Hello,

We run orchards and want a rubber-tracked cargo chassis to carry fruit, prunings and small implements between the rows. We will fit our own bodies, so please quote the bare running gear with a load deck, drives, battery and controls. We expect to take 50 a year.

The payload is 600 kg, spread about the middle of the deck. Our bodies stand on a base of 1,800 x 1,000 mm and clamp on from below, so the load face must be flat with nothing above it. It should be no higher than 420 mm, because we load by hand. The machine must pass a 1,250 mm gate and fit a 2,250 mm long bay. Our workshop hoist lifts 320 kg, which limits the empty mass.

The lanes are wet grass with stones and fallen wood. Laden ground pressure must stay below 35 kPa and ground clearance above 65 mm. Laden, it must turn on the spot, also on the concrete yard, and climb and hold on a 12 degree bank. It works outdoors in rain and mud.

An operator walks beside it with a radio handset, so 1.7 km/h is fast enough. We need 2.4 kW of drive power in all, at 48 V to suit our chargers, which have two-pole SB50-pattern plugs. It should drive laden on level grass for an hour and a half per charge.

If someone presses stop or the radio link drops, it must halt, hold, and stay still until a person restarts it. Stop, start and battery isolation must be within reach with a body fitted.

Our own people will change worn tracks with hand tools.

Regards,
Orchard operations

**Design reasoning**

**What a laden machine asks of the ground**

I start with mass. My budget for the empty chassis is 250 kg, but adding up the groups gives about 283 kg, so I size with the larger figure: 883 kg laden, or 8.66 kN.

A standard 180 mm track with 780 mm between the first and last road wheels gives 8,660 / (2 x 0.18 x 0.78) = 31 kPa. A 150 mm track would give 37 kPa and miss the limit. A longer contact would lower the pressure, but turning pays for it. On concrete at a friction of 0.8, the turning moment is 0.8 x 8,660 x 0.78 / 4 = 1,350 N m. Over a track spacing of 930 mm and a sprocket pitch radius of 103 mm that is 150 N m a side, plus about 18 for rolling at 4% of the weight. With 950 mm of contact it would be 200 N m, more than a 1.2 kW motor is rated for at this speed. So 780 mm stays.

**A deck over the tracks**

A deck between the tracks would be only 750 mm wide, too narrow for the bodies. It has to lie above them. The track's highest point, over the sprocket, is 309 mm above the ground. The deck's underside is at 335 and its top at 375. Its middle lies 43 mm ahead of the tracks', to balance the drives and battery at the rear.

The deck is a flush grid of 40 mm square S235 tube, 2,000 x 1,100 mm, without a floor, so clamps can reach in. If a stiff body bears only on its long edges, each of the eight outriggers carries 738 N on an arm of at most 195 mm: 144 N m, or 34 MPa in a 2.5 mm wall. The cross bars have a harder case, the whole payload set down on the middle of one bar. 5,900 x 590 / 4 = 870 N m gives 208 MPa with a 2.5 mm wall and 150 with 4 mm, so they get 4 mm.

Eight posts carry the deck on a lower frame, mostly of 50 mm tube, and four braces hold up its overhanging ends. Nearly all of it is sawn stock and laser-cut plate, welded in a jig. At 50 a year that needs no tooling beyond the jig. Threads and bores that must be true are cut after welding, and the frame is then powder coated.

**Wheels that can be fitted**

Each side has five pairs of 140 mm road wheels on a 50 x 50 x 4 beam. I consider springs, but at under 2 km/h I leave them out. Instead, one pair of wheels must be able to carry its whole side. The wheels of a pair run outside the two rows of guide horns, with just under 4 mm to spare. The horn tips pass 13 mm below the beam.

Welding the beams to the frame would be simplest, but only 36 mm remains between the inner hub caps and the lower rail, and a wheel needs more than that to slide onto its axle. So each beam is a separate unit. Two solid 43 mm spigots enter the lower cross members and are held by four M10 through bolts. The wider wheel gaps, 65 mm between treads, let the 50 mm members through.

The wheels are sand-cast iron, turned on tread and bore. At 1,000 road wheels a year a pattern pays, and it asks for 2 degrees of draft and 3 mm radii. Each hub has two 6204-2RS bearings and a lip seal on a hardened spacer. If a side stands on one pair, a wheel carries 2.2 kN. At 23.5 mm from the S355 axle's shoulder that is 65 MPa. A laden turn carried on two axles a side may put 4.5 kN on one bearing, against a static rating of 6.55, and about 150 MPa in the axle. These are estimates to be tested.

The 180 mm idlers sit on a square slide that an M14 screw pushes forward, with 35 mm of take-up and 25 mm of slack. An acetal skid carries the upper run. Its flat is one 72 mm pitch long, so a bar of the track always lies on it.

**Turning the drive through a corner**

An in-line motor and gearbox on each side is the efficient choice. The bearing flanges are 704 mm apart, though, and each motor is 255 mm long. That leaves 97 mm a side for a gearbox, and no room for the battery between them. A 30:1 worm reducer lets the motors lie lengthwise with the battery between the reducers. I accept about 76% efficiency.

Each motor gives 7.6 N m at 1,500 rpm, so a sprocket gets 7.6 x 30 x 0.76 = 173 N m at 50 rpm. Nine teeth of 72 mm make that 1.9 km/h. At double current the running peak is 346 N m, a pull of 3.4 kN. With 0.8 kN of slack tension in each run, the sprocket takes 5 kN sideways.

Hung on the reducer's own output, that load would act 205 mm beyond the bearing: 1,025 N m, or 476 MPa in a 28 mm shaft. So a 42CrMo4 shaft runs in its own two 6206 bearings in a flanged housing, and the overhang falls to 47 mm. The shaft sees 89 MPa in bending. The outer bearing takes 9.4 kN, against about 11 static.

Bolting the reducer down as well would make the shaft fight the weldment. It rides on the shaft instead, and a 200 mm torque arm with a rubber bush takes 1.7 kN at peak. The ductile iron sprocket is drawn onto a 1:10 taper by one M12 screw. At a friction of 0.14 that holds about 430 N m, with a key in reserve.

**Power, stopping and cables**

The pack is 48 V, 30 Ah lithium iron phosphate. It stands on a 5 mm tray with the controller and switchgear. The tray's lip covers only the lowest 19 mm of the battery's rear, so a 3 mm steel plate bolted to the lip guards the rest, up to 13 mm below its top. The plate takes 700 N at its upper edge, where it bends 4 mm of the 6.5 to the battery. A harder push can bend it onto the pack, and the drives push with 3.36 kN at rated torque, so the guard must be made stiffer or stayed at its upper edge. Current runs through a 125 A fuse, isolator and contactor in 16 mm² cable, and to the motors in 6 mm². No cable crosses a moving joint. The start button pulls in a relay that holds itself only while stop is out and the radio link is up. The relay feeds the contactor coil and both spring brakes. The three controls sit under the right end of the rear rail, inside the deck's outline.

**Assembly and track changes**

After coating, the reducers drop in, the shaft units slide through them, and the motors go on from the front. The beams arrive with their inner wheels fitted and are bolted in. Each track is wrapped round its loose sprocket and slides on sideways with the skid, so no horn has to cross a rim. The outer wheels follow. The electrics and battery come last, and the battery's guard after them.

**Checked against the request**

- Payload 600 kg: carried, by the stresses above, but missed for loading by hand. The load's centre must stay well within half a metre of the middle, or the chassis tips over its end wheels. Hand loading can start at one end, so both ends need fold-down legs, and the limit on a 12 degree bank has to be worked out.
- Deck, gate and bay: met, with a 2,000 x 1,100 flush deck, 1,110 wide over the tracks and 2,000 long, for a 1,250 mm gate and a 2,250 mm bay.
- Load height: met, 375 mm against 420.
- Empty mass: met as drawn at about 283 kg against 320, though over my own budget. What is still to be drawn must stay within the other 37. To be weighed.
- Ground pressure: not shown. For a centred load the sums give 31 kPa on average and 32 at the rear, close to the limit of 35 for an estimated mass. To be tested. The drives and battery put the empty chassis's centre of mass about 101 mm behind the tracks' middle. With the deck 43 mm ahead, the laden centre lies (283 x 101 - 600 x 43) / 883 = 3 mm behind. With the deck centred over the tracks it would be 34 mm, and 39 kPa at the rear. The limit is 780 / 6 x (35 / 30.8 - 1) = 18 mm, so a load centred only 20 mm behind the deck's middle brings the rear to about 35. The buyer has to say how near the middle loads will lie; if it is farther off than that, the tracks must be wider.
- Ground clearance: met, 76 mm under the spigot bolt heads against 65.
- Speed, power, voltage and plug: met, 1.9 km/h, 2 x 1.2 kW, 48 V and an SB50-pattern plug.
- Turning on concrete: to be tested. 168 N m against 173 rated is a thin margin, which added mass can use up, so how long the motors may run above their rating has to be worked out. From rest the worm is less efficient, and I expect about 240 at double current. The reducer is rated for 230, so the controller must limit the current to 1.9 times rated from rest and, once it runs, to 1.3 times, or 225 N m. Neither setting is in the model yet.
- 12 degree bank: met by the drives and brakes. It takes 1.8 kN plus 0.85 for rolling, against 3.36 rated. Each brake holds 4 x 30 = 120 N m without help from friction, and 93 is needed. Grip on wet grass isn't shown: the climb asks for up to 2.65 / 8.47 = 0.31, to be tested.
- An hour and a half per charge: to be tested. At 10% rolling resistance I expect 720 W and two hours.
- Stop and restart: missed. The circuit does what is asked, to be proved on each machine, but it is a single channel, and its safety level isn't assessed. One stuck relay could keep it moving after a lost link, or let it drive without start once stop is released, and if the contactor welds, a motor's 7.6 N m can drive through its brake's 4 after stop is pressed. So stop and link need a second, monitored channel through to the brakes and a second contactor, its level worked out to ISO 13849-1.
- Controls in reach: met. They face rearward under the deck, 290 mm above the ground, where a body on it doesn't cover them.
- Rain and mud: missed for the bare chassis. Hubs, motors, battery and panel switches are sealed, the motors and battery to IP65, but the controller's terminals and the contactor lie open and need a body or cover above. The open electrics need a plastic cover. The cables' ways through it have to be worked out, and the controller's heat and the radio's range tested under it.
- Track change: met with hand tools and a puller for the sprocket's taper, but slow. Six outer wheels and the sprocket come off, and the skid's screws are reached from above, so a closed body may have to come off too.
- Quote: open, as the chassis isn't costed yet.

A stone caught between two wheels can still rub the horns on the beam. That stays open: the beams need stone guards between the wheels, or more than 13 mm over the horns.

**Still to be drawn**

The model below lacks these changes, whose mass also eats into the turning margin:
- Needed before release: second stop channel, the controller's two current limits, loading legs, cover, stiffer battery guard, and stone guards or higher beams.

Before the welding jig is built, the deck's place must be checked with their mass, as 20 kg more cuts the 18 mm to 14.

design.py (build123d, millimetres) builds the pieces and their assembly, and ends with product, the parts list, where each made piece names the folder of its shop programs. Its other words: bodies: what moves as one, the first standing still; joins: how the copies of a body hold; joints: a tree, each at 0 in the pose drawn; stops: copies that meet at the end of a range; couples: gears, screws, belts and cables; followers: pushed along until they touch; rolls: how it runs on the floor; cables: drawn only; order: each copy with the way it comes from, and how far; show: about six seconds of the product at work; along: threaded on before the wire is fixed; carries: the load of its use; yearly: how many are made in a year; spec: the ratings, loads, sizes and flows of such a product; drives: what moves each axis; tools: tool points with their payload; tolerances: datums, sizes and fits that matter, by piece. Part 1 of 3:

FILE: design.py
"""Rubber-tracked cargo chassis for 600 kg. The idlers are at the front (-x), the drives at the rear; left is -y."""
import math

from build123d import *


SIDES = {"left": -1, "right": 1}
BOTH = (-1, 1)

# Deck: a welded grid of square tube
DECK_L, DECK_W, DECK_TOP = 2000, 1100, 375
DECK_X = -40  # its middle lies forward, to balance the drives and battery
TUBE, TUBE_WALL, TUBE_R = 40, 2.5, 4
BAR_WALL, BAR_R = 4, 6  # the cross bars have a heavier wall
DECK_Z, DECK_UNDER = DECK_TOP - TUBE / 2, DECK_TOP - TUBE
INNER_Y, OUTER_Y = 315, (DECK_W - TUBE) / 2
ROWS = (-600, -290, 280, 640)
LONG_RAIL_L, CROSS_BAR_L, OUTRIGGER_L = DECK_L - 2 * TUBE, 2 * INNER_Y - TUBE, OUTER_Y - INNER_Y - TUBE
FRONT_BRACE_ANGLE, REAR_BRACE_ANGLE, BRACE_FOOT = 40, 45, 87

# Running gear
TRACK_Y, TRACK_W, PITCH, LINKS = 465, 180, 72, 40
CARCASS, LUG_H = 20, 20
CORD = 6  # depth of the steel cords under the wheel path
EDGE_W, EDGE_DROP = 14, 8
LUG_TOP, LUG_FOOT, LUG_FROM, LUG_TOP_FROM, LUG_TOP_TO = 17, 58, 14, 20, 76
FLUTE_W, FLUTE_DEPTH, FLUTE_FAN, FLUTE_L = 2, 1.2, 18, 17  # three flutes fan out over the end of each lug
HORN_H, HORN_Y, HORN_FOOT, HORN_TIP = 32, 20, (30, 14), (12, 8)
WINDOW_W, WINDOW_IN, WINDOW_OUT = 26, 48, 26
FIRST_WINDOW = 27
ROAD_D, IDLER_D = 140, 180
AXLE_Z = CARCASS + LUG_H + ROAD_D / 2
WHEEL_MID = 3
WHEEL_STEPS = (-390, -185, 0, 185, 390)
WHEEL_X = [WHEEL_MID + step for step in WHEEL_STEPS]
SPROCKET_X, SPROCKET_Z, TEETH = 557, 172, 9
ROOT_R = TEETH * PITCH / math.tau - CORD

# Lower frame
BOX, BOX_WALL, BOX_R = 50, 3, 5
BOX_TOP, BOX_UNDER = AXLE_Z + BOX / 2, AXLE_Z - BOX / 2
FRAME_FRONT, FRAME_REAR, FRAME_W = ROWS[0] - TUBE / 2, ROWS[-1] + TUBE / 2, 2 * INNER_Y + BOX
REAR_MEMBER_W = 10  # flat bar, which leaves room for the reducers
MEMBER_WALL = 3.2  # each cross member is the socket for two spigots
MEMBER_STEP, WELD_ROOM = 287, 6
MEMBER_X = [WHEEL_MID + way * MEMBER_STEP for way in BOTH]
MEMBER_L = 2 * (TRACK_Y - BOX / 2 - WELD_ROOM)
RAIL_SPANS = [(FRAME_FRONT + BOX, MEMBER_X[0] - BOX / 2), (MEMBER_X[0] + BOX / 2, MEMBER_X[1] - BOX / 2), (MEMBER_X[1] + BOX / 2, FRAME_REAR - REAR_MEMBER_W)]
RAIL_L = [b - a for a, b in RAIL_SPANS]
POST_L = DECK_UNDER - BOX_TOP

# Track beam, tensioner and skid
BEAM_L, BEAM_WALL, BEAM_R = 830, 4, 6
BEAM_UNDERCUT = 30  # the underside ends in the shelter of the end wheels, where no horn can butt against it
SPIGOT, SPIGOT_L, SPIGOT_R, SPIGOT_HOLES, SPIGOT_LEAD = 43, 105, 3, (35, 80), 1  # solid bar, bolted through both walls of a cross member
SPIGOT_Z = BOX_TOP - MEMBER_WALL - SPIGOT / 2
IDLER_Z = AXLE_Z + BOX
GUIDE_FRONT, GUIDE_REAR, NUT_PLATE_T = -520, -263, 16
GUIDE_L, STOP_X = GUIDE_REAR - GUIDE_FRONT, GUIDE_FRONT + 15
GUIDE_WALL, GUIDE_R = 4.8, 7  # tube without an inner seam, greased; it leaves the slide 0.4 of play
SLIDE, SLIDE_L, SLIDE_NOSE, SLIDE_CAP, SLIDE_CAP_T = 40, 296, 30, 33, 10
TAKE_UP, SLACKEN, UNSCREW, SLOT_W, STOP_NUT_H = 35, 25, 54, 11, 8.4
TENSION_D, TENSION_L = 14, 160
SKID_POST_L, SKID_PLATE_T, SKID_PLATE_W = 79, 6, 50
SKID_L, SKID_W, SKID_H = 96, 22, 42
SKID_FLAT, SKID_NOSE, SKID_SCREW_X, SKID_SEAT = PITCH, 20, PITCH / 2, 13  # a bar of the track always lies on the flat, and its windows pass over both screws
SLEEVE_D, SLEEVE_COLLAR_D, SLEEVE_L = 9, 10.8, SKID_SEAT + 1  # takes the screw's load off the plastic
SKID_Z = BOX_TOP + SKID_POST_L + SKID_PLATE_T

# Wheels: z = 0 is the face toward the beam, WHEEL_IN from the middle of the track
WHEEL_IN, WHEEL_W, RIM, WEB_FROM, WEB_TO, RIM_EDGE = 30, 45, 7, 22, 29, 1.5
HUB_D, HUB_BACK_D, HUB_L, DRAFT, CAST_R = 68, 62, WHEEL_W, 2, 3
WHEEL_BEARING = (20, 47, 14)  # 6204-2RS
WHEEL_SEAL = (28, 40, 7)  # DIN 3760
LIP_SQUEEZE = 0.25  # of a seal's lip on its shaft
SPACER_BORE, SPACER_L = WHEEL_BEARING[0] + 0.1, 8  # hardened and ground: one runs in the seal, one sets the bearings apart
WHEEL_SEAT_D, SEAT_FROM = WHEEL_BEARING[1] - 0.02, WHEEL_SEAL[2]
WHEEL_SEAT_BAND = (-0.033, -0.008)  # N7: the outer rings turn under the load
BEARING_STEP = WHEEL_BEARING[2] + SPACER_L
SEAT_TO = SEAT_FROM + BEARING_STEP + WHEEL_BEARING[2]
CAP_T, CAP_BOSS_D, CAP_H, CAP_ROOM_D, CAP_ROOF, CAP_EDGE = 4, 40, 14, 34, 3, 2
CAP_PILOT_D, CAP_PILOT_BORE, CAP_PILOT_L = WHEEL_BEARING[1] - 0.1, 41, HUB_L - SEAT_TO
CAP_PCD, CAP_SCREWS, CAP_CLOCK, CAP_TAP = 57, 4, 45, 10
WHEEL_NUT = (20, 32, 9.6)  # GUK M20x1 with its nylon ring
AXLE_D, AXLE_THREAD, AXLE_PITCH, RELIEF_D, RELIEF_W = 19.98, 10.5, 1, 18.4, 2  # g6
AXLE_L = 2 * (WHEEL_IN + SEAT_TO + RELIEF_W / 2 + AXLE_THREAD)  # the relief starts under the bearing's corner radius
AXLE_BAR, AXLE_HOLE, AXLE_PLAY = 32, 28, 0.2  # what is left of the bar is a collar, which stops on the tube
AXLE_SHOULDER = WHEEL_IN + SEAT_FROM - SPACER_L

# Sprocket
SPROCKET_W, SPROCKET_WEB, SPROCKET_RING_R, SPROCKET_HUB_D, SPROCKET_HUB_L = 22, 12, 77, 56, 44
TIP_R, TOOTH_FOOT, TOOTH_TIP = 114, 42, 16
SPOKES, OPENING_FROM, OPENING_TO, OPENING_IN, OPENING_OUT, OPENING_R = 6, 44, 71, 24, 42, 7
WASHER_D, WASHER_T = 48, 8
KEY_W, KEY_H, KEY_DEPTH, KEY_OVER = 8, 7, 4, 3.3  # DIN 6885
TAPER, TAPER_D, DRAW = 1 / 10, 29.8, 2  # the M12 screw, class 10.9 at 100 N m, draws the hub onto a taper that holds 430 N m without the key

# Final drive, by distance from the middle of the vehicle
DRIVE_PLATE_T, DRIVE_PLATE_W, GUSSET_T, GUSSET_H, GUSSET_W, GUSSET_X = 12, 124, 6, 75, 44, 54
FLANGE_Y = FRAME_W / 2 + DRIVE_PLATE_T
DRIVE_BEARING, DRIVE_SEAL, SEAL_RING_L = (30, 62, 16), (35, 52, 7), 16  # 6206-2RS, DIN 3760 on a hardened inner ring
DRIVE_SEAT_D = DRIVE_BEARING[1] + 0.02  # H7: the outer rings stand still under the load, and slide in by hand
PILOT_D, PILOT_PLAY, PILOT_L, FLANGE_D, FLANGE_T, FLANGE_PCD, BARREL_D, BARREL_L = 70, 0.5, 5, 120, 10, 100, 78, 84
FLANGE_ANGLE = 35  # the screws clear the rail and the gussets behind the plate
INNER_SEAT, OUTER_SEAT = 4, 58  # where each bearing starts, from the flange's face
CLIP_D, CLIP_T, CLIP_GROOVE = 65, 2, 2.15  # DIN 472 62x2
SHOULDER = OUTER_SEAT + DRIVE_BEARING[2]
TAPER_FROM, SHAFT_END = FLANGE_Y + SHOULDER + SEAL_RING_L, TRACK_Y + SPROCKET_HUB_L / 2 - DRAW
SHAFT_IN_D, SHAFT_D, SHAFT_SEAT_D, SHAFT_COLLAR_D, SHAFT_TAP = 27.98, 29.98, 30.01, 36, 26
SHAFT_SEAT_BAND = (0.002, 0.015)  # k6: the inner rings turn under the load
SHAFT_CLIP, SHAFT_GROOVE = (26.6, 34, 1.5), 1.6  # DIN 471 28x1.5
LONG_KEY_L, SHORT_KEY_L = 100, 36

# NMRV075 worm reducer and its 110 frame motor
REDUCER_Y, CENTRES, RATIO = 224, 75, 30
CASE_HALF, CASE_TOP, CASE_SIDE, CASE_INPUT, CASE_FOOT, CASE_FACE_D = 86, 119, 56, 112.5, 10, 140
CASE_SPIGOT_D, CASE_PCD, CASE_SCREW_ANGLES = 95, 115, (45, 90, 135, 180)
HOLLOW_BORE, HOLLOW_L, HOLLOW_FLOAT = 28, 120, 0.2  # the reducer rides on the drive shaft, between a step and a circlip
OUTPUT_BEARING, INPUT_BEARING, TAIL_BEARING, OUTPUT_SEAL, INPUT_SEAL = (50, 80, 16), (40, 68, 19), (30, 62, 17), (50, 72, 8), (40, 60, 8)
OUTPUT_SEAT, INPUT_SEAT, TAIL_SEAT = 28, -84, 58  # where each bearing starts
SHAFT_STEP, GROOVE_TO = (REDUCER_Y + way * (HOLLOW_L / 2 + HOLLOW_FLOAT) for way in (1, -1))
SHAFT_FROM = REDUCER_Y - HOLLOW_L / 2 - 5
KEY_FLOOR = HOLLOW_BORE / 2 - KEY_DEPTH
MOTOR_W, MOTOR_FLANGE, MOTOR_SPIGOT_D, MOTOR_PCD, MOTOR_BODY, MOTOR_L = 110, 12, 95, 130, 190, 235
MOTOR_CAP_W, MOTOR_CAP_L, MOTOR_CAP_R = 76, 20, 20
MOTOR_X, MOTOR_Z = SPROCKET_X - CASE_INPUT, SPROCKET_Z + CENTRES
# A laden turn on concrete asks 150 to 170 N m a side. The drive gives 173, and 240 from rest; the reducer is rated for 230, and the 4 N m brake puts 175 through it.
MOTOR_RPM, MOTOR_NM, EFFICIENCY, OVERLOAD = 1500, 7.6, 0.76, 2
MOTOR_WASHER = (8.2, 12.7, 2)  # DIN 7980

# Torque arm: its rubber bush is all that ties the reducer to the frame
TORQUE_T, TORQUE_ARM, TORQUE_END_R, TORQUE_HOLE_D, TORQUE_SLOT = 6, 200, 18, CASE_SPIGOT_D + 0.5, 4
BUSH_D, BUSH_L, BUSH_RUBBER_D, BUSH_SLEEVE_D, BUSH_SLEEVE_L, EYE_D = 25, 30, 22, 16, 38, 36
FLAT_WASHER = (10.5, 20, 2)  # ISO 7089
TORQUE_Y, EYE_Z = REDUCER_Y + CASE_SIDE, BOX_TOP + EYE_D / 2
BUSH_Y = TORQUE_Y + TORQUE_T + FLAT_WASHER[2]  # a washer on each face of the arm bridges its slot, under the bush's sleeve and under the nut
TORQUE_ANGLE = 180 + math.degrees(math.asin((SPROCKET_Z - EYE_Z) / TORQUE_ARM))
EYE_X, EYE_Y = SPROCKET_X + TORQUE_ARM * math.cos(math.radians(TORQUE_ANGLE)), BUSH_Y + (BUSH_SLEEVE_L - BUSH_L) / 2

# Tray and electrics
TRAY_T, TRAY_W, TRAY_FRONT, TRAY_LIP, TRAY_BEND_R = 5, 326, 274, 27, 6.5
TRAY_TOP = BOX_TOP + TRAY_T
BATTERY_X, BATTERY_L, BATTERY_W, BATTERY_H, BATTERY_WALL, MAT_T = 596, 200, 264, 160, 3, 3
BATTERY_PLAY, CHOCK_T, CHOCK_L, CHOCK_H = 0.5, 6, 120, 20
TRAY_REAR = BATTERY_X + BATTERY_L / 2 + 3 * BATTERY_PLAY + TRAY_T  # the battery's edge clears the bend
GUARD_T, GUARD_W, GUARD_FROM, GUARD_TO = 3, 260, 12, 155  # heights from the tray's underside; the top passes under the button cable
GUARD_SCREW_Z, GUARD_SCREW_Y = 19.5, (-105, -35, 35, 105)
POLES_Y, POLE_Z, CHARGE_X, CHARGE_Z = (116, -78), 130, (-70, -84), 148
STRAP_T, STRAP_W, STRAP_R, STRAP_IN, STRAP_END, STRAP_SCREW_Y = 3, 25, 3, BATTERY_W / 2 + BATTERY_PLAY, 161, 150
PAD_L, PAD_T, PAD_SQUEEZE, PAD_Y = 40, 5, 1.5, 108  # foam under the strap
CABLE_CLIP, CABLE_CLIP_Z, FRONT_RUN_X = (12, 8, 8), 4, 279.5
CONTROLLER_X, CONTROLLER_L, CONTROLLER_W, SINK_H, CONTROLLER_H, TERMINAL_W, TERMINAL_H = 380, 190, 170, 32, 58, 13, 16
CONTROLLER_SCREWS = [(x, way * 91) for x in (-38, 60) for way in BOTH]
GEAR_Y, GAP_Y, EAR, FUSE_EAR, EAR_T = 131, 149, 26, 32, 3  # switchgear stands beside the controller and beside the battery
FUSE_X, CONTACTOR_X, DIODE_X, RECEIVER_X = 499, 432, 325, 512

# Interlock board in its sealed box
BOARD_X, BOARD_L, BOARD_W, BOARD_T, BOSS_D, BOSS_H = 378, 72, 52, 1.6, 7, 7
BOARD_HOLES = [(x, y) for x in (-24, 24) for y in (-21, 21)]
SOCKET_X, SOCKET, SOCKET_POLES, SOCKET_STEP = 27, (12, 32, 19), 8, 3.81
SEALED_L, SEALED_W, SEALED_H, SEALED_WALL, SEALED_R, SEALED_POST, SEALED_FOOT = 115, 65, 30, 3, 4, 11, 12
LID_H, GASKET_T, GASKET_SQUEEZE = 9, 1.5, 0.3
LID_Z = SEALED_H + GASKET_T - GASKET_SQUEEZE
LID_HOLES = [(a * (SEALED_L - SEALED_POST) / 2, b * (SEALED_W - SEALED_POST) / 2) for a in BOTH for b in BOTH]
FOOT_HOLES = [(a * (SEALED_L + SEALED_FOOT) / 2, b * 22) for a in BOTH for b in BOTH]
GLAND_D, GLAND_FLATS, GLAND_L, GLAND_Z, GLAND_STEP = 20, 24, 24, 17, 6.4

# Switch panel under the right end of the rear rail: it faces out, and stays inside the deck's outline
BRACKET_T, BRACKET_W, BRACKET_L, BRACKET_H, BRACKET_CORNER, BRACKET_Y = 3, 200, 32, 80, 10, 445
BRACKET_X, SWITCH_DROP = DECK_X + DECK_L / 2 - TUBE_R - BRACKET_L, 45
STOP_Y, START_Y, ISOLATOR_Y, BUTTON_HOLE = 505, 450, 390, 22.3
ISOLATOR, ISOLATOR_NECK, ISOLATOR_FLATS, NECK_PLAY, STUD_Y, STUD_L = (56, 45), 25, 23, 0.5, 13, 16
CLEAT, CLEAT_Y, CLEAT_Z, CLEAT_SCREW = (8, 32, 46), 149, 326, 9  # on the rear cross bar; it holds the panel's three cables
CLEAT_WAYS = ((138.5, 4), (146, 8), (156, 8))  # y, diameter

PLUG_Y, PLUG_Z, PLUG_SIZE, PLUG_HOLES = 225, 353, (48, 37, 16), 19  # SB50; it lies level, under the load face
CLEAR = {3: 3.4, 4: 4.5, 5: 5.5, 6: 6.6, 8: 9, 10: 11, 12: 13.5}
COARSE = {3: 0.5, 4: 0.7, 5: 0.8, 6: 1, 8: 1.25, 10: 1.5, 12: 1.75, 14: 2}
DRILL_CONE = 20
TRAY_TAPS = [*[(CONTROLLER_X + x, y, 4) for x, y in CONTROLLER_SCREWS], *[(BOARD_X + x, y - GEAR_Y, 4) for x, y in FOOT_HOLES],
             *[(x, GEAR_Y + way * EAR, 4) for x in (CONTACTOR_X, DIODE_X) for way in BOTH],
             *[(FUSE_X + way * FUSE_EAR, GAP_Y, 4) for way in BOTH], *[(RECEIVER_X + way * EAR, -GAP_Y, 4) for way in BOTH],
             *[(BATTERY_X, way * STRAP_SCREW_Y, 5) for way in BOTH]]
UP = (Align.CENTER, Align.CENTER, Align.MIN)
DOWN = (Align.CENTER, Align.CENTER, Align.MAX)


def polar(r, angle):
    return r * math.cos(math.radians(angle)), r * math.sin(math.radians(angle))


def track_path(idler_x):
    """The wheel path as straights and arcs in turn, clockwise seen from the left: (start, end, angle of the normal at the start, radius, turn, length on the cords)."""
    rounds = [((idler_x, IDLER_Z), IDLER_D / 2), ((WHEEL_MID - SKID_FLAT / 2, SKID_Z + SKID_H - SKID_NOSE), SKID_NOSE), ((SPROCKET_X, SPROCKET_Z), ROOT_R),
              ((WHEEL_X[-1], AXLE_Z), ROAD_D / 2), ((WHEEL_X[0], AXLE_Z), ROAD_D / 2)]
    pairs = list(zip(rounds, rounds[1:] + rounds[:1]))
    normals = [math.degrees(math.atan2(b[1] - a[1], b[0] - a[0]) + math.acos((ra - rb) / math.dist(a, b))) for (a, ra), (b, rb) in pairs]
    path = []
    for ((a, ra), (b, rb)), normal, after in zip(pairs, normals, normals[1:] + normals[:1]):
        start, end, turn = Vector(a) + Vector(polar(ra, normal)), Vector(b) + Vector(polar(rb, normal)), (normal - after) % 360
        path.append((start, end, normal, None, 0, (end - start).length))
        path.append((end, Vector(b) + Vector(polar(rb, after)), normal, rb, turn, math.radians(turn) * (rb + CORD)))
    return path


def tensioned_idler():
    """Where the idler stands when the track is taut."""
    x = WHEEL_X[0] - IDLER_D
    for _ in range(6):
        x += (sum(run[-1] for run in track_path(x)) - LINKS * PITCH) / 2
    return x


IDLER_X = tensioned_idler()
TRACK_PATH = track_path(IDLER_X)
SLIDE_REAR = IDLER_X - SLIDE_NOSE + SLIDE_L
SLOT_FROM, SLOT_TO = STOP_X - IDLER_X - SLACKEN + 0.5, STOP_X - IDLER_X + TAKE_UP - 0.5


def on_track(s):
    """The place on the wheel path s along the cords: x points along the track, z out of the loop."""
    s %= LINKS * PITCH
    for start, end, normal, radius, turn, length in TRACK_PATH:
        if s <= length:
            break
        s -= length
    angle = normal - turn * s / length
    at = start + (Vector(polar(radius, angle)) - Vector(polar(radius, normal)) if radius else (end - start) * (s / length))
    return Location((at.X, 0, at.Y), (0, 90 - angle, 0))


# A tooth stands in the first window that lies on the sprocket.
SPROCKET_CLOCK = TRACK_PATH[3][2] - (FIRST_WINDOW - sum(run[-1] for run in TRACK_PATH[:3])) % PITCH / PITCH * 360 / TEETH


# ---------------------------------------------------------------- features that many pieces use

def turned(profile, rounds=()):
    """Revolves (radius, z) corners about Z; rounds are (corner's index, fillet radius)."""
    with BuildPart() as piece:
        with BuildSketch(Plane.XZ) as section:
            with BuildLine():
                Polyline(*profile, close=True)
            make_face()
            for k, radius in rounds:
                fillet(section.vertices().sort_by_distance(profile[k])[0], radius)
        revolve(axis=Axis.Z)
    return piece.part


def ring(bore, outside, length, edge=0.3):
    a, b = bore / 2, outside / 2
    return turned([(a, edge), (a + edge, 0), (b - edge, 0), (b, edge), (b, length - edge), (b - edge, length), (a + edge, length), (a, length - edge)])


def tube(length, size=TUBE, wall=TUBE_WALL, radius=TUBE_R):
    """Hollow section along X, about its middle."""
    with BuildPart() as piece:
        with BuildSketch(Plane.YZ):
            RectangleRounded(size, size, radius)
            RectangleRounded(size - 2 * wall, size - 2 * wall, radius - wall, mode=Mode.SUBTRACT)
        extrude(amount=length / 2, both=True)
    return piece.part


def tap_drill_depth(d, depth):
    return depth + 4 * COARSE[d]


def blind_tap(d, depth):
    """The room of a blind tapped hole, from z = 0 down."""
    core, floor = (d - COARSE[d]) / 2, -tap_drill_depth(d, depth)
    return turned([(0, 0), (d / 2, 0), (d / 2, -depth), (core, -depth), (core, floor), (0, floor - core * math.tan(math.radians(DRILL_CONE)))])


def key_outline(length, width):
    with BuildSketch() as outline:
        SlotOverall(length, width, rotation=90)
    return outline.sketch


# ---------------------------------------------------------------- frame

def make_deck_end_rail():
    return tube(DECK_W)


def make_deck_long_rail():
    return tube(LONG_RAIL_L)


def make_deck_cross_bar():
    return tube(CROSS_BAR_L, TUBE, BAR_WALL, BAR_R)


REAR_BAR_TAPS = [*[(PLUG_Y, -1, PLUG_Z - DECK_Z + way * PLUG_HOLES / 2, 3) for way in BOTH],  # place along it, wall, height, thread
                 *[(CLEAT_Y + way * CLEAT_SCREW, 1, 0, 4) for way in BOTH]]


def make_deck_rear_bar():
    """It carries the charging plug behind and the cable cleat in front."""
    with BuildPart() as bar:
        add(make_deck_cross_bar())
        for x, wall, z, d in REAR_BAR_TAPS:
            with Locations(Location((x, wall * TUBE / 2, z), (90, 0, 0))):
                Cylinder(d / 2, 2 * BAR_WALL + 2, mode=Mode.SUBTRACT)
    return bar.part


def make_deck_outrigger():
    return tube(OUTRIGGER_L)


def make_post():
    return tube(POST_L)


def brace_foot_z(angle):
    return BRACE_FOOT + TUBE / 2 / math.cos(math.radians(angle))


def brace_length(angle):
    return (DECK_UNDER - brace_foot_z(angle)) / math.sin(math.radians(angle))


def brace(angle):
    """From its foot at x = 0, mitred upright, to its head, mitred level."""
    length, (c, s) = brace_length(angle), polar(1, angle)
    with BuildPart() as piece:
        with Locations((length / 2, 0, 0)):
            add(tube(length + 2 * TUBE))
        split(bisect_by=Plane((0, 0, 0), z_dir=(c, 0, -s)))
        split(bisect_by=Plane((length, 0, 0), z_dir=(-s, 0, -c)))
    return piece.part


def make_front_brace():
    return brace(FRONT_BRACE_ANGLE)


def make_rear_brace():
    return brace(REAR_BRACE_ANGLE)


def make_front_rail():
    return tube(RAIL_L[0], BOX, BOX_WALL, BOX_R)


def make_middle_rail():
    return tube(RAIL_L[1], BOX, BOX_WALL, BOX_R)


def make_rear_rail():
    return tube(RAIL_L[2], BOX, BOX_WALL, BOX_R)


def make_front_member():
    return tube(FRAME_W, BOX, BOX_WALL, BOX_R)


def make_rear_member():
    with BuildPart() as member:
        Box(FRAME_W, REAR_MEMBER_W, BOX)
    return member.part


SPIGOT_SCREW_Y = [side * (TRACK_Y - BOX / 2 - hole) for side in BOTH for hole in SPIGOT_HOLES]


def make_cross_member():
    with BuildPart() as member:
        add(tube(MEMBER_L, BOX, MEMBER_WALL, BOX_R))
        with Locations(*[(y, 0, BOX / 2) for y in SPIGOT_SCREW_Y]):
            Hole(CLEAR[10] / 2, BOX)
    return member.part


FLANGE_HOLES = [polar(FLANGE_PCD / 2, half + way * FLANGE_ANGLE) for half in (0, 180) for way in BOTH]


def make_drive_plate():
    """About the sprocket's axis; it carries the bearing housing."""
    with BuildPart() as plate:
        with BuildSketch() as outline:
            with Locations((0, BOX_UNDER + BOX_R + 5 - SPROCKET_Z)):
                Rectangle(DRIVE_PLATE_W, SPROCKET_Z - BOX_UNDER - BOX_R - 5 + DRIVE_PLATE_W / 2, align=(Align.CENTER, Align.MIN))
            fillet(outline.vertices().group_by(Axis.Y)[-1], 20)
            fillet(outline.vertices().group_by(Axis.Y)[0], 5)
            Circle(PILOT_D / 2, mode=Mode.SUBTRACT)
            with Locations(*FLANGE_HOLES):
                Circle(10 / 2, mode=Mode.SUBTRACT)
        extrude(amount=DRIVE_PLATE_T)
    return plate.part


def make_gusset():
    with BuildPart() as gusset:
        with BuildSketch():
            Polygon((0, 0), (GUSSET_W, 0), (GUSSET_W, 8), (8, GUSSET_H), (0, GUSSET_H), align=None)
        extrude(amount=GUSSET_T)
    return gusset.part


def torque_slot():
    """It takes up the weldment's tolerance along the arm."""
    with BuildSketch() as slot:
        with Locations(polar(TORQUE_ARM, TORQUE_ANGLE)):
            SlotCenterToCenter(TORQUE_SLOT, CLEAR[10], rotation=TORQUE_ANGLE)
    return slot.sketch


def make_torque_plate():
    """The reducer's torque arm, about the sprocket's axis."""
    big, end = CASE_FACE_D / 2, Vector(polar(TORQUE_ARM, TORQUE_ANGLE))
    spread = math.degrees(math.acos((big - TORQUE_END_R) / TORQUE_ARM))
    above, below = TORQUE_ANGLE - spread, TORQUE_ANGLE + spread
    with BuildPart() as plate:
        with BuildSketch():
            with BuildLine():
                for angle in (above, below):
                    Line(polar(big, angle), end + Vector(polar(TORQUE_END_R, angle)))
                    ThreePointArc(polar(big, angle), polar(big, 2 * angle - TORQUE_ANGLE), polar(big, TORQUE_ANGLE - 180))
                ThreePointArc(*[end + Vector(polar(TORQUE_END_R, angle)) for angle in (above, TORQUE_ANGLE, below)])
            make_face()
            Circle(TORQUE_HOLE_D / 2, mode=Mode.SUBTRACT)
            with Locations(*[polar(CASE_PCD / 2, angle) for angle in CASE_SCREW_ANGLES]):
                Circle(CLEAR[8] / 2, mode=Mode.SUBTRACT)
            add(torque_slot(), mode=Mode.SUBTRACT)
        extrude(amount=TORQUE_T)
    return plate.part


def make_torque_eye():
    """Welded on the rear rail, then reamed H7 for the bush."""
    bore = BUSH_D / 2
    return turned([(bore, 0), (EYE_D / 2, 0), (EYE_D / 2, BUSH_L), (bore + 0.5, BUSH_L), (bore, BUSH_L - 0.5)])


def bent(corners, thickness, radius):
    """The section of a bent sheet round its middle line."""
    with BuildSketch() as section:
        with BuildLine() as middle:
            FilletPolyline(*corners, radius=radius + thickness / 2)
        start = middle.wire().edges().sort_by_distance(corners[0])[0]
        across = (start % 0).cross(Vector(0, 0, 1)) * (thickness / 2)
        with BuildLine(mode=Mode.PRIVATE) as edge:
            Line(Vector(corners[0]) - across, Vector(corners[0]) + across)
        sweep(edge.line, path=middle.wire())
    return section.sketch.clean()


def make_tray():
    """In the vehicle's x and y; its rear edge is turned up behind the battery."""
    with BuildPart() as tray:
        with BuildSketch(Plane.XZ):
            add(bent([(TRAY_FRONT, TRAY_T / 2), (TRAY_REAR - TRAY_T / 2, TRAY_T / 2), (TRAY_REAR - TRAY_T / 2, TRAY_LIP)], TRAY_T, TRAY_BEND_R))
        extrude(amount=TRAY_W / 2, both=True)
        for x, y, d in TRAY_TAPS:
            with Locations((x, y, TRAY_T)):
                Hole(d / 2, TRAY_T)
        with Locations(*[Location((TRAY_REAR - TRAY_T / 2, y, GUARD_SCREW_Z), (0, 90, 0)) for y in GUARD_SCREW_Y]):
            Cylinder(5 / 2, 2 * TRAY_T, mode=Mode.SUBTRACT)
    return tray.part


def isolator_neck(play=0):
    """Two flats keep the isolator from turning."""
    with BuildSketch() as neck:
        Circle((ISOLATOR_NECK + play) / 2)
        Rectangle(2 * ISOLATOR_NECK, ISOLATOR_FLATS + play, mode=Mode.INTERSECT)
    return neck.sketch


def make_switch_bracket():
    """z = 0 is its top face, x = 0 the back of the panel."""
    with BuildPart() as bracket:
        with BuildSketch(Plane.XZ):
            add(bent([(BRACKET_L, -BRACKET_T / 2), (BRACKET_T / 2, -BRACKET_T / 2), (BRACKET_T / 2, -BRACKET_H)], BRACKET_T, BRACKET_T))
        extrude(amount=BRACKET_W / 2, both=True)
        fillet(bracket.edges().filter_by(Axis.X).group_by(Axis.Z)[0], BRACKET_CORNER)
        with BuildSketch(Plane((0, -BRACKET_Y, -SWITCH_DROP), x_dir=(0, 0, -1), z_dir=(1, 0, 0))):
            with Locations((0, STOP_Y), (0, START_Y)):
                Circle(BUTTON_HOLE / 2)
            with Locations((0, ISOLATOR_Y)):
                add(isolator_neck(NECK_PLAY))
        extrude(amount=BRACKET_T, mode=Mode.SUBTRACT)
    return bracket.part


# ---------------------------------------------------------------- track beam and tensioner

def make_track_beam():
    c, s = polar(1, BEAM_UNDERCUT)
    with BuildPart() as beam:
        add(tube(BEAM_L + BOX, BOX, BEAM_WALL, BEAM_R))
        for way in BOTH:
            split(bisect_by=Plane((way * BEAM_L / 2, 0, 0), z_dir=(-way * c, 0, s)))
        with Locations(*[Location((x, 0, 0), (90, 0, 0)) for x in WHEEL_STEPS]):
            Cylinder(AXLE_HOLE / 2, BOX, mode=Mode.SUBTRACT)
    return beam.part


def make_beam_spigot():
    with BuildPart() as spigot:
        with BuildSketch(Plane.YZ):
            RectangleRounded(SPIGOT, SPIGOT, SPIGOT_R)
        extrude(amount=SPIGOT_L)
        chamfer(spigot.edges().group_by(Axis.X)[-1], SPIGOT_LEAD)
        with Locations(*[(x, 0, SPIGOT / 2) for x in SPIGOT_HOLES]):
            Hole(CLEAR[10] / 2, SPIGOT)
    return spigot.part


STOP_HOLE_AT = STOP_X - (GUIDE_FRONT + GUIDE_REAR) / 2


def make_guide_tube():
    with BuildPart() as guide:
        add(tube(GUIDE_L, BOX, GUIDE_WALL, GUIDE_R))
        with Locations((STOP_HOLE_AT, 0, BOX / 2)):
            Hole(CLEAR[10] / 2, 2 * GUIDE_WALL)
    return guide.part


def make_nut_plate():
    with BuildPart() as plate:
        with BuildSketch():
            RectangleRounded(BOX, BOX, GUIDE_R)
            Circle(TENSION_D / 2, mode=Mode.SUBTRACT)
        extrude(amount=NUT_PLATE_T)
    return plate.part


def make_idler_slide():
    """x = 0 is the idler's axle; the stop screw runs in the slot."""
    with BuildPart() as slide:
        with Locations((SLIDE_L / 2 - SLIDE_NOSE, 0, 0)):
            add(tube(SLIDE_L, SLIDE, BEAM_WALL, BEAM_R))
        Cylinder(AXLE_HOLE / 2, SLIDE, rotation=(90, 0, 0), mode=Mode.SUBTRACT)
        with BuildSketch(Plane.XY.offset(SLIDE / 2)):
            with Locations(((SLOT_FROM + SLOT_TO) / 2, 0)):
                SlotCenterToCenter(SLOT_TO - SLOT_FROM, SLOT_W)
        extrude(amount=-2 * BEAM_WALL, mode=Mode.SUBTRACT)
    return slide.part


def make_slide_cap():
    with BuildPart() as cap:
        with BuildSketch():
            RectangleRounded(SLIDE_CAP, SLIDE_CAP, 3)
        extrude(amount=SLIDE_CAP_T)
    return cap.part


def make_skid_post():
    return tube(SKID_POST_L, BOX, BOX_WALL, BOX_R)


def make_skid_plate():
    with BuildPart() as plate:
        with BuildSketch():
            RectangleRounded(SKID_L, SKID_PLATE_W, BOX_R)
            with GridLocations(2 * SKID_SCREW_X, 0, 2, 1):
                Circle(6 / 2, mode=Mode.SUBTRACT)
        extrude(amount=SKID_PLATE_T)
    return plate.part


SKID_END_H = SKID_H - SKID_NOSE + math.sqrt(SKID_NOSE ** 2 - ((SKID_L - SKID_FLAT) / 2) ** 2)


def make_skid():
    """A flat shoe with rounded ends that carries the upper run between its horns."""
    with BuildPart() as skid:
        with BuildSketch(Plane.XZ):
            with BuildLine():
                Polyline((-SKID_L / 2, SKID_END_H), (-SKID_L / 2, 0), (SKID_L / 2, 0), (SKID_L / 2, SKID_END_H))
                Line((-SKID_FLAT / 2, SKID_H), (SKID_FLAT / 2, SKID_H))
                for way in BOTH:
                    TangentArc((way * SKID_FLAT / 2, SKID_H), (way * SKID_L / 2, SKID_END_H), tangent=(way, 0))
            make_face()
        extrude(amount=SKID_W / 2, both=True)
        with Locations(*[(way * SKID_SCREW_X, 0, SKID_H) for way in BOTH]):
            CounterBoreHole(SLEEVE_D / 2, 11 / 2, SKID_H - SKID_SEAT)
    return skid.part


# ---------------------------------------------------------------- wheels

def lean(height):
    return height * math.tan(math.radians(DRAFT))


def wheel(diameter):
    """A dished casting, turned on its tread, faces and bore."""
    tread, inside, seat, seal, e = diameter / 2, diameter / 2 - RIM, WHEEL_SEAT_D / 2, WHEEL_SEAL[1] / 2, RIM_EDGE
    profile = [(HUB_BACK_D / 2, 0), (HUB_BACK_D / 2 + lean(WEB_FROM), WEB_FROM), (inside - lean(WEB_FROM), WEB_FROM), (inside, 0),
               (tread - e, 0), (tread, e), (tread, WHEEL_W - e), (tread - e, WHEEL_W),
               (inside, WHEEL_W), (inside - lean(WHEEL_W - WEB_TO), WEB_TO), (HUB_D / 2 + lean(HUB_L - WEB_TO), WEB_TO), (HUB_D / 2, HUB_L),
               (seat + 0.5, HUB_L), (seat, HUB_L - 0.5), (seat, SEAT_FROM), (seal + 0.5, SEAT_FROM), (seal, SEAT_FROM - 0.5), (seal, 0.5), (seal + 0.5, 0)]
    with BuildPart() as piece:
        add(turned(profile, [(k, CAST_R) for k in (1, 2, 9, 10)]))
        with Locations((0, 0, HUB_L)), PolarLocations(CAP_PCD / 2, CAP_SCREWS):
            add(blind_tap(5, CAP_TAP), mode=Mode.SUBTRACT)
    return piece.part


def make_road_wheel():
    return wheel(ROAD_D)


def make_idler():
    return wheel(IDLER_D)


def make_hub_cap():
    """Its pilot backs the outer rings of the bearings; the locknut lies under its boss."""
    flange, boss, pilot, bore, room = HUB_D / 2, CAP_BOSS_D / 2, CAP_PILOT_D / 2, CAP_PILOT_BORE / 2, CAP_ROOM_D / 2
    profile = [(0, CAP_H), (boss, CAP_H), (boss, CAP_T), (flange - 0.5, CAP_T), (flange, CAP_T - 0.5), (flange, 0), (pilot, 0), (pilot, 0.5 - CAP_PILOT_L),
               (pilot - 0.5, -CAP_PILOT_L), (bore, -CAP_PILOT_L), (room, bore - room - CAP_PILOT_L), (room, CAP_H - CAP_ROOF), (0, CAP_H - CAP_ROOF)]
    with BuildPart() as cap:
        add(turned(profile, [(1, CAP_EDGE), (2, CAP_EDGE)]))
        with Locations((0, 0, CAP_T)), PolarLocations(CAP_PCD / 2, CAP_SCREWS):
            Hole(CLEAR[5] / 2, CAP_T)
    return cap.part


def axle(width):
    """Pushed through a tube of that width up to its collar, and welded to both walls with 3 mm fillets. Each locknut clamps two spacers and two inner rings against a shoulder."""
    r, body, bar, end = AXLE_D / 2, (AXLE_HOLE - AXLE_PLAY) / 2, AXLE_BAR / 2, AXLE_L / 2
    relief = end - AXLE_THREAD
    stub = [(r, AXLE_SHOULDER), (r, relief - RELIEF_W), (RELIEF_D / 2, relief - RELIEF_W), (RELIEF_D / 2, relief), (r, relief), (r, end - 1), (r - 1, end), (0, end)]
    middle = [(body - 0.5, -AXLE_SHOULDER), (body, 0.5 - AXLE_SHOULDER), (body, width / 2), (bar, width / 2), (bar, AXLE_SHOULDER - 0.5), (bar - 0.5, AXLE_SHOULDER)]
    return turned([(x, -z) for x, z in stub[::-1]] + middle + stub)


def make_axle():
    return axle(BOX)


def make_idler_axle():
    return axle(SLIDE)


def make_wheel_spacer():
    return ring(SPACER_BORE, WHEEL_SEAL[0], SPACER_L, 0.5)


# ---------------------------------------------------------------- final drive

def sprocket_casting(hub_length):
    """The sprocket as it leaves the sand, drafted both ways from its middle."""
    foot, tip = math.degrees(math.asin(TOOTH_FOOT / 2 / ROOT_R)), math.degrees(math.asin(TOOTH_TIP / 2 / TIP_R))
    step, hub, web, face = 360 / TEETH, SPROCKET_HUB_D / 2, SPROCKET_WEB / 2, SPROCKET_W / 2
    with BuildSketch() as teeth:
        with BuildLine():
            for a in (k * step for k in range(TEETH)):
                Polyline(polar(ROOT_R, a - foot), polar(TIP_R, a - tip), polar(TIP_R, a + tip), polar(ROOT_R, a + foot))
                ThreePointArc(polar(ROOT_R, a + foot), polar(ROOT_R, a + step / 2), polar(ROOT_R, a + step - foot))
        make_face()
        fillet(teeth.vertices(), 5)
    with BuildSketch() as opening:
        Polygon((OPENING_FROM, -OPENING_IN / 2), (OPENING_TO - 3, -OPENING_OUT / 2), (OPENING_TO + 1, 0), (OPENING_TO - 3, OPENING_OUT / 2), (OPENING_FROM, OPENING_IN / 2), align=None)
        fillet(opening.vertices(), OPENING_R)
    with BuildPart() as window:
        extrude(opening.sketch, web + 2, taper=-DRAFT)
    with BuildPart() as casting:
        extrude(teeth.sketch, face, taper=DRAFT)
        add(turned([(0, web), (SPROCKET_RING_R, web), (SPROCKET_RING_R + 1, face), (SPROCKET_RING_R + 1, face + 1), (0, face + 1)], [(1, CAST_R)]), mode=Mode.SUBTRACT)
        add(turned([(0, 0), (hub + 6, 0), (hub + 6, web), (hub + lean(SPROCKET_HUB_L / 2 - web), web), (hub - lean((hub_length - SPROCKET_HUB_L) / 2), hub_length / 2), (0, hub_length / 2)], [(3, CAST_R)]))
        with PolarLocations(0, SPOKES):
            add(window.part, mode=Mode.SUBTRACT)
        mirror(about=Plane.XY)
    return casting.part


def taper_d(y):
    """The diameter of the sprocket's seat, y from the middle of the vehicle."""
    return TAPER_D - TAPER * (y - TRACK_Y + SPROCKET_HUB_L / 2)


def make_sprocket():
    end = SPROCKET_HUB_L / 2
    wide, narrow = (taper_d(TRACK_Y + way * (end - 0.5)) / 2 for way in BOTH)
    with BuildPart() as sprocket:
        add(sprocket_casting(SPROCKET_HUB_L))
        add(turned([(0, -end), (wide + 0.5, -end), (wide, 0.5 - end), (narrow, end - 0.5), (narrow + 0.5, end), (0, end)]), mode=Mode.SUBTRACT)
        Box(HOLLOW_BORE / 2 + KEY_OVER, KEY_W, SPROCKET_HUB_L, align=(Align.MIN, Align.CENTER, Align.CENTER), mode=Mode.SUBTRACT)
    return sprocket.part


# The shaft's lands from its inner end, as (diameter, where it ends); z is the distance from the middle of the vehicle.
SHAFT_LANDS = [(SHAFT_IN_D, SHAFT_STEP), (SHAFT_D, FLANGE_Y + INNER_SEAT), (SHAFT_SEAT_D, FLANGE_Y + INNER_SEAT + DRIVE_BEARING[2]),
               (SHAFT_COLLAR_D, FLANGE_Y + OUTER_SEAT), (SHAFT_SEAT_D, TAPER_FROM)]
KEYWAYS = [(REDUCER_Y, LONG_KEY_L), (TRACK_Y - DRAW / 2, SHORT_KEY_L)]  # middle, length


def make_drive_shaft():
    starts = [SHAFT_FROM] + [z for _, z in SHAFT_LANDS]
    profile = [(d / 2, z) for (d, end), start in zip(SHAFT_LANDS, starts) for z in (start, end)] + [(taper_d(z) / 2, z) for z in (TAPER_FROM, SHAFT_END)]
    groove = GROOVE_TO - SHAFT_GROOVE
    with BuildPart() as shaft:
        add(turned([(0, SHAFT_FROM), *profile, (0, SHAFT_END)]))
        levels = shaft.edges().filter_by(GeomType.CIRCLE).group_by(Axis.Z)
        chamfer(levels[1].sort_by(SortBy.RADIUS)[-1], 0.3)
        levels = shaft.edges().filter_by(GeomType.CIRCLE).group_by(Axis.Z)
        chamfer([levels[0][0], levels[-1][0]], 1)
        add(turned([(SHAFT_CLIP[0] / 2, groove), (SHAFT_D / 2, groove), (SHAFT_D / 2, GROOVE_TO), (SHAFT_CLIP[0] / 2, GROOVE_TO)]), mode=Mode.SUBTRACT)
        for middle, length in KEYWAYS:
            with BuildSketch(Plane.YZ.offset(KEY_FLOOR)):
                with Locations((0, middle)):
                    add(key_outline(length, KEY_W))
            extrude(amount=KEY_H, mode=Mode.SUBTRACT)
        with Locations((0, 0, SHAFT_END)):
            add(blind_tap(12, SHAFT_TAP), mode=Mode.SUBTRACT)
    return shaft.part


def make_bearing_housing():
    """z = 0 is the face that bears on the drive plate."""
    seat, seal, pilot, flange, barrel = DRIVE_SEAT_D / 2, DRIVE_SEAL[1] / 2, (PILOT_D - PILOT_PLAY) / 2, FLANGE_D / 2, BARREL_D / 2
    groove = INNER_SEAT - CLIP_GROOVE
    profile = [(seat + 0.5, -PILOT_L), (pilot - 0.5, -PILOT_L), (pilot, 0.5 - PILOT_L), (pilot, 0), (flange - 0.5, 0), (flange, 0.5), (flange, FLANGE_T - 0.5),
               (flange - 0.5, FLANGE_T), (barrel, FLANGE_T), (barrel, BARREL_L - 1), (barrel - 1, BARREL_L), (seal + 0.5, BARREL_L), (seal, BARREL_L - 0.5),
               (seal, SHOULDER), (seat, SHOULDER), (seat, INNER_SEAT), (CLIP_D / 2, INNER_SEAT), (CLIP_D / 2, groove), (seat, groove), (seat, 0.5 - PILOT_L)]
    with BuildPart() as housing:
        add(turned(profile, [(8, CAP_EDGE)]))
        with Locations(*[(x, y, FLANGE_T) for x, y in FLANGE_HOLES]):
            Hole(CLEAR[10] / 2, FLANGE_T)
    return housing.part


def make_end_washer():
    return ring(CLEAR[12], WASHER_D, WASHER_T, 0.5)


# ---------------------------------------------------------------- pieces on the tray

STRAP_H = MAT_T + BATTERY_H + PAD_T - PAD_SQUEEZE


def make_battery_strap():
    """Along X, standing on z = 0."""
    leg, low, high = STRAP_IN + STRAP_T / 2, STRAP_T / 2, STRAP_H + STRAP_T / 2
    with BuildPart() as strap:
        with BuildSketch(Plane.XZ):
            add(bent([(-STRAP_END, low), (-leg, low), (-leg, high), (leg, high), (leg, low), (STRAP_END, low)], STRAP_T, STRAP_R))
        extrude(amount=STRAP_W / 2, both=True)
        with Locations(*[(way * STRAP_SCREW_Y, 0, STRAP_T) for way in BOTH]):
            Hole(CLEAR[5] / 2, STRAP_T)
    return strap.part


def make_strap_pad():
    with BuildPart() as pad:
        with BuildSketch():
            RectangleRounded(STRAP_W, PAD_L, 3)
        extrude(amount=PAD_T)
    return pad.part


def make_battery_chock():
    with BuildPart() as chock:
        with BuildSketch() as outline:
            Rectangle(CHOCK_L, CHOCK_H, align=(Align.CENTER, Align.MIN))
            fillet(outline.vertices().group_by(Axis.Y)[-1], 5)
        extrude(amount=CHOCK_T)
    return chock.part


def make_battery_guard():
    """Upright behind the battery, on the tray's turned-up edge; z = 0 is the tray's underside."""
    with BuildPart() as guard:
        with BuildSketch(Plane.YZ):
            with Locations((0, (GUARD_FROM + GUARD_TO) / 2)):
                RectangleRounded(GUARD_W, GUARD_TO - GUARD_FROM, 5)
            with Locations(*[(y, GUARD_SCREW_Z) for y in GUARD_SCREW_Y]):
                Circle(CLEAR[5] / 2, mode=Mode.SUBTRACT)
        extrude(amount=GUARD_T)
    return guard.part


def make_battery_mat():
    with BuildPart() as mat:
        with BuildSketch():
            RectangleRounded(BATTERY_L - 8, BATTERY_W - 8, 8)
        extrude(amount=MAT_T)
    return mat.part


def make_interlock_board():
    with BuildPart() as board:
        with BuildSketch():
            Rectangle(BOARD_L, BOARD_W)
            with Locations(*BOARD_HOLES):
                Circle(3.2 / 2, mode=Mode.SUBTRACT)
        extrude(amount=BOARD_T)
    return board.part


# ---------------------------------------------------------------- bought: the track

def make_track():
    """Standard 180 x 72 x 40. The steel core under each pair of horns and the two bands of wire aren't drawn"""
    half, top = TRACK_W / 2, CARCASS + LUG_H
    with BuildPart() as lug:
        with BuildSketch(Plane.XZ):
            with BuildLine():
                Polyline((-LUG_FOOT / 2, CARCASS - 1), (-LUG_FOOT / 2 - 3, CARCASS - 7), (LUG_FOOT / 2 + 3, CARCASS - 7), (LUG_FOOT / 2, CARCASS - 1))
                for way in BOTH:
                    ThreePointArc((way * LUG_FOOT / 2, CARCASS - 1), (way * (LUG_TOP / 2 + 7.5), CARCASS + 7), (way * LUG_TOP / 2, top))
                Line((-LUG_TOP / 2, top), (LUG_TOP / 2, top))
            make_face()
        extrude(amount=-half)
        with BuildSketch(Plane.YZ):
            Polygon((LUG_FROM, 0), (half - 1, 0), (half - 1, CARCASS), (LUG_TOP_TO, top), (LUG_TOP_FROM, top), (LUG_FROM, CARCASS), align=None)
        extrude(amount=PITCH, both=True, mode=Mode.INTERSECT)
        with BuildSketch(Plane((0, LUG_TOP_TO, top), x_dir=(1, 0, 0), z_dir=(0, LUG_H, half - 1 - LUG_TOP_TO))):
            for k in (-1, 0, 1):
                with Locations(Location((k * LUG_TOP / 4, 3), -k * FLUTE_FAN)):
                    Rectangle(FLUTE_W, FLUTE_L, align=(Align.CENTER, Align.MIN))
        extrude(amount=FLUTE_DEPTH, both=True, mode=Mode.SUBTRACT)
    with BuildPart() as horn:
        with BuildSketch(Plane.XY.offset(3)):
            Rectangle(HORN_FOOT[0], HORN_FOOT[1] - 1)
        with BuildSketch(Plane.XY.offset(-HORN_H)):
            Rectangle(*HORN_TIP)
        loft(ruled=True)
    with BuildPart() as window:
        with BuildSketch(Plane.XZ):
            Polygon((-WINDOW_IN / 2, -5), (WINDOW_IN / 2, -5), (WINDOW_IN / 2, 0), (WINDOW_OUT / 2, CARCASS + 2), (-WINDOW_OUT / 2, CARCASS + 2), (-WINDOW_IN / 2, 0), align=None)
        extrude(amount=WINDOW_W / 2, both=True)
    windows = [FIRST_WINDOW + k * PITCH for k in range(LINKS)]
    with BuildPart() as track:
        for depth, mode in ((CARCASS, Mode.ADD), (0, Mode.SUBTRACT)):
            with BuildSketch(Plane.XZ):
                with BuildLine():
                    for start, end, normal, radius, turn, _ in TRACK_PATH:
                        a, b = start + Vector(polar(depth, normal)), end + Vector(polar(depth, normal - turn))
                        TangentArc(a, b, tangent=polar(1, normal - 90)) if radius else Line(a, b)
                make_face()
            extrude(amount=half, both=True, mode=mode)
        for y_way in (0, -1):
            side = track.faces().sort_by(Axis.Y)[y_way]
            chamfer(side.inner_wires()[0].edges(), EDGE_DROP, EDGE_W, reference=side)
        with Locations(*[on_track(s) for s in windows]):
            add(window.part, mode=Mode.SUBTRACT)
        with Locations(*[on_track(s + way * PITCH / 4) * Rot(0, 0, 90 - 90 * way) for s in windows for way in BOTH]):
            add(lug.part)
        with Locations(*[on_track(s + PITCH / 2) * Pos(0, way * HORN_Y, 0) for s in windows for way in BOTH]):
            add(horn.part)
    return track.part


# ---------------------------------------------------------------- bought: reducer, about its output axis, input toward -x

MOTOR_HOLES = [polar(MOTOR_PCD / 2, 45 + 90 * k) for k in range(4)]
WORM_AXIS = Location((0, 0, CENTRES), (0, 90, 0))
WHEEL_AXIS = Location((0, 0, 0), (-90, 0, 0))

def make_reducer_case():
    height, channel = CASE_HALF + CASE_TOP, 66
    output_end, input_end = OUTPUT_SEAT + OUTPUT_BEARING[2], INPUT_SEAT + INPUT_BEARING[2]
    with BuildPart() as case:
        with BuildSketch(Plane.XZ):
            with Locations((0, height / 2 - CASE_HALF)):
                RectangleRounded(2 * CASE_HALF, height, 6)
        extrude(amount=CASE_SIDE, both=True)
        for way in BOTH:  # ribbed pockets beside the feet
            with BuildSketch(Plane.XZ.offset(way * CASE_SIDE)):
                with Locations((0, height / 2 - CASE_HALF)):
                    RectangleRounded(2 * (CASE_HALF - CASE_FOOT), height - 2 * CASE_FOOT, 4)
                Circle(CASE_FACE_D / 2, mode=Mode.SUBTRACT)
                with Locations((0, CENTRES + 14)), GridLocations(0, 12, 1, 3):
                    Rectangle(92, 3, mode=Mode.SUBTRACT)
            extrude(amount=-way * 18, mode=Mode.SUBTRACT)
        with Locations((0, 0, CASE_TOP), (0, 0, -CASE_HALF)):
            Box(2 * CASE_HALF, channel, 6, mode=Mode.SUBTRACT)
        with BuildSketch(Plane.YZ.offset(CASE_HALF)):  # the rear face is sunk between its feet, round the plug's boss and a rib
            with Locations((0, height / 2 - CASE_HALF)):
                Rectangle(channel, height)
            with Locations((0, CENTRES)):
                Circle(TAIL_BEARING[1] / 2 + 7, mode=Mode.SUBTRACT)
            Rectangle(5, 2 * CASE_HALF, mode=Mode.SUBTRACT)
        extrude(amount=-5, mode=Mode.SUBTRACT)
        with Locations((0, 0, CASE_TOP), (0, 0, -CASE_HALF)), GridLocations(120, 90, 2, 2):
            Cylinder(11.5 / 2, 2 * CASE_FOOT + 2, mode=Mode.SUBTRACT)
        with Locations(*[Location((CASE_HALF, way * 45, z), (0, 90, 0)) for way in BOTH for z in (-60, 93)]):
            Cylinder(11.5 / 2, 2 * CASE_FOOT + 2, mode=Mode.SUBTRACT)
        with Locations(WHEEL_AXIS):
            Cylinder(CASE_SPIGOT_D / 2, 2 * CASE_SIDE + 6)
        with Locations(WORM_AXIS * Pos(0, 0, -CASE_INPUT)):
            Cylinder(42, CASE_INPUT - CASE_HALF + 2, align=UP)
        with BuildSketch(Plane(WORM_AXIS).offset(-CASE_INPUT)):
            RectangleRounded(MOTOR_W, MOTOR_W, 5)
            with Locations(*MOTOR_HOLES):
                Circle(8 / 2, mode=Mode.SUBTRACT)
        extrude(amount=MOTOR_FLANGE)
        wheel_room = [(68, 20), (OUTPUT_BEARING[1] / 2, OUTPUT_SEAT), (OUTPUT_BEARING[1] / 2, output_end), (OUTPUT_SEAL[1] / 2, output_end), (OUTPUT_SEAL[1] / 2, HOLLOW_L / 2), (0, HOLLOW_L / 2)]
        with Locations(WHEEL_AXIS):
            add(turned([(r, -z) for r, z in wheel_room[::-1]] + wheel_room), mode=Mode.SUBTRACT)
        worm_room = [(MOTOR_SPIGOT_D, -CASE_INPUT, 4 - CASE_INPUT), (INPUT_SEAL[1], 4 - CASE_INPUT, INPUT_SEAT), (INPUT_BEARING[1], INPUT_SEAT, input_end),
                     (54, input_end, TAIL_SEAT), (TAIL_BEARING[1], TAIL_SEAT, CASE_HALF)]
        with Locations(WORM_AXIS):
            add(turned([(0, -CASE_INPUT), *[(d / 2, z) for d, *ends in worm_room for z in ends], (0, CASE_HALF)]), mode=Mode.SUBTRACT)
        with Locations(*[Location((x, way * CASE_SIDE, z), (90, 0, 0)) for x, z in (polar(CASE_PCD / 2, 45 * k) for k in range(8)) for way in BOTH]):
            Cylinder(8 / 2, 28, mode=Mode.SUBTRACT)
    return case.part


def make_worm():
    """Along Z, hollow at the motor's end. Module 4, one start; the thread is drawn as rings"""
    lead, mouth, step, tail = 4 * math.pi, 6 - CASE_INPUT, INPUT_SEAT + INPUT_BEARING[2], TAIL_SEAT + TAIL_BEARING[2]
    front, rear = INPUT_BEARING[0] / 2 - 0.02, TAIL_BEARING[0] / 2 - 0.02
    thread = [(r, k * lead + dz) for k in range(-2, 3) for r, dz in ((10, -5), (19, -1.7), (19, 1.7), (10, 5))]
    with BuildPart() as worm:
        add(turned([(9.5, mouth), (front, mouth), (front, step), (23, step), (23, step + 6), (10, step + 20), *thread, (10, TAIL_SEAT - 14), (18, TAIL_SEAT - 5), (18, TAIL_SEAT),
                    (rear, TAIL_SEAT), (rear, tail), (0, tail), (0, step - 3), (9.5, step - 3)]))
        with Locations((0, 0, mouth)):
            Box(12.3, 6, step - 3 - mouth, align=(Align.MIN, Align.CENTER, Align.MIN), mode=Mode.SUBTRACT)
    return worm.part


def make_worm_wheel():
    """A bronze rim of 30 teeth on a hollow hub, bore 28 H8; drawn to the root of its teeth"""
    bore, hub, end = HOLLOW_BORE / 2, OUTPUT_BEARING[0] / 2 - 0.02, HOLLOW_L / 2
    half = [(55.5, 4), (60, 13), (60, 16), (46, 16), (44, 9), (30, 9), (30, OUTPUT_SEAT), (hub, OUTPUT_SEAT), (hub, end), (bore + 0.3, end), (bore, end - 0.3)]
    with BuildPart() as gear:
        add(turned([(r, -z) for r, z in half[::-1]] + half))
        Box(bore + KEY_OVER, KEY_W, HOLLOW_L, align=(Align.MIN, Align.CENTER, Align.CENTER), mode=Mode.SUBTRACT)
    return gear.part


def make_reducer_plug():
    return turned([(0, 6), (28, 6), (28, 0), (31, 0), (31, 7), (30, 8), (0, 8)])


# ---------------------------------------------------------------- bought: motor, shaft along +Z from its flange

def motor_outline(width):
    """Square, with stepped corners that let the flange screws pass."""
    with BuildSketch() as outline:
        Rectangle(width, width)
        with GridLocations(MOTOR_W, MOTOR_W, 2, 2):
            RectangleRounded(34, 34, 7, mode=Mode.SUBTRACT)
        chamfer([v for v in outline.vertices() if max(abs(v.X), abs(v.Y)) > width / 2 - 0.1], 3)
    return outline.sketch


def make_motor_case():
    with BuildPart() as case:
        with BuildSketch():
            RectangleRounded(MOTOR_W, MOTOR_W, 5)
            with Locations(*MOTOR_HOLES):
                Circle(CLEAR[8] / 2, mode=Mode.SUBTRACT)
        extrude(amount=-MOTOR_FLANGE)
        Cylinder(MOTOR_SPIGOT_D / 2 - 0.02, 3, align=UP)
        for start, end, width in ((MOTOR_FLANGE, 32, MOTOR_W), (32, 150, MOTOR_W - 3), (150, 172, MOTOR_W - 6), (172, MOTOR_BODY, MOTOR_W)):  # front bell, frame, band, rear bell
            with BuildSketch(Plane.XY.offset(-start)):
                add(motor_outline(width))
            extrude(amount=start - end)
        add(turned([(0, 3), (11, 3), (11, -4), (23.5, -4), (23.5, -18), (48, -18), (48, -172), (23.5, -172), (23.5, -186), (11, -186), (11, -MOTOR_BODY), (0, -MOTOR_BODY)]), mode=Mode.SUBTRACT)
    return case.part


def make_motor_stator():
    """Twelve wound teeth, with their end turns."""
    with BuildPart() as stator:
        add(turned([(29, -140), (32, -140), (32, -155), (45, -155), (45, -140), (48, -140), (48, -36), (45, -36), (45, -21), (32, -21), (32, -36), (29, -36)], [(k, 5) for k in (2, 3, 8, 9)]))
        with Locations((0, 0, -88)), PolarLocations(29, 12):
            Box(5, 2.5, 104, mode=Mode.SUBTRACT)
    return stator.part


def make_motor_rotor():
    """Shaft 19 with its key, magnet pack, and the brake's friction disc."""
    with BuildPart() as rotor:
        add(turned([(0, 40), (8.98, 40), (9.48, 39.5), (9.48, 0), (9.98, 0), (9.98, -18), (13, -18), (13, -36), (28, -36), (28, -140), (13, -140), (13, -172), (9.98, -172),
                    (9.98, -193), (34, -193), (34, -199), (0, -199)]))
        with BuildSketch(Plane.YZ.offset(6)):
            with Locations((0, 23)):
                add(key_outline(28, 5.98))
        extrude(amount=6)
    return rotor.part
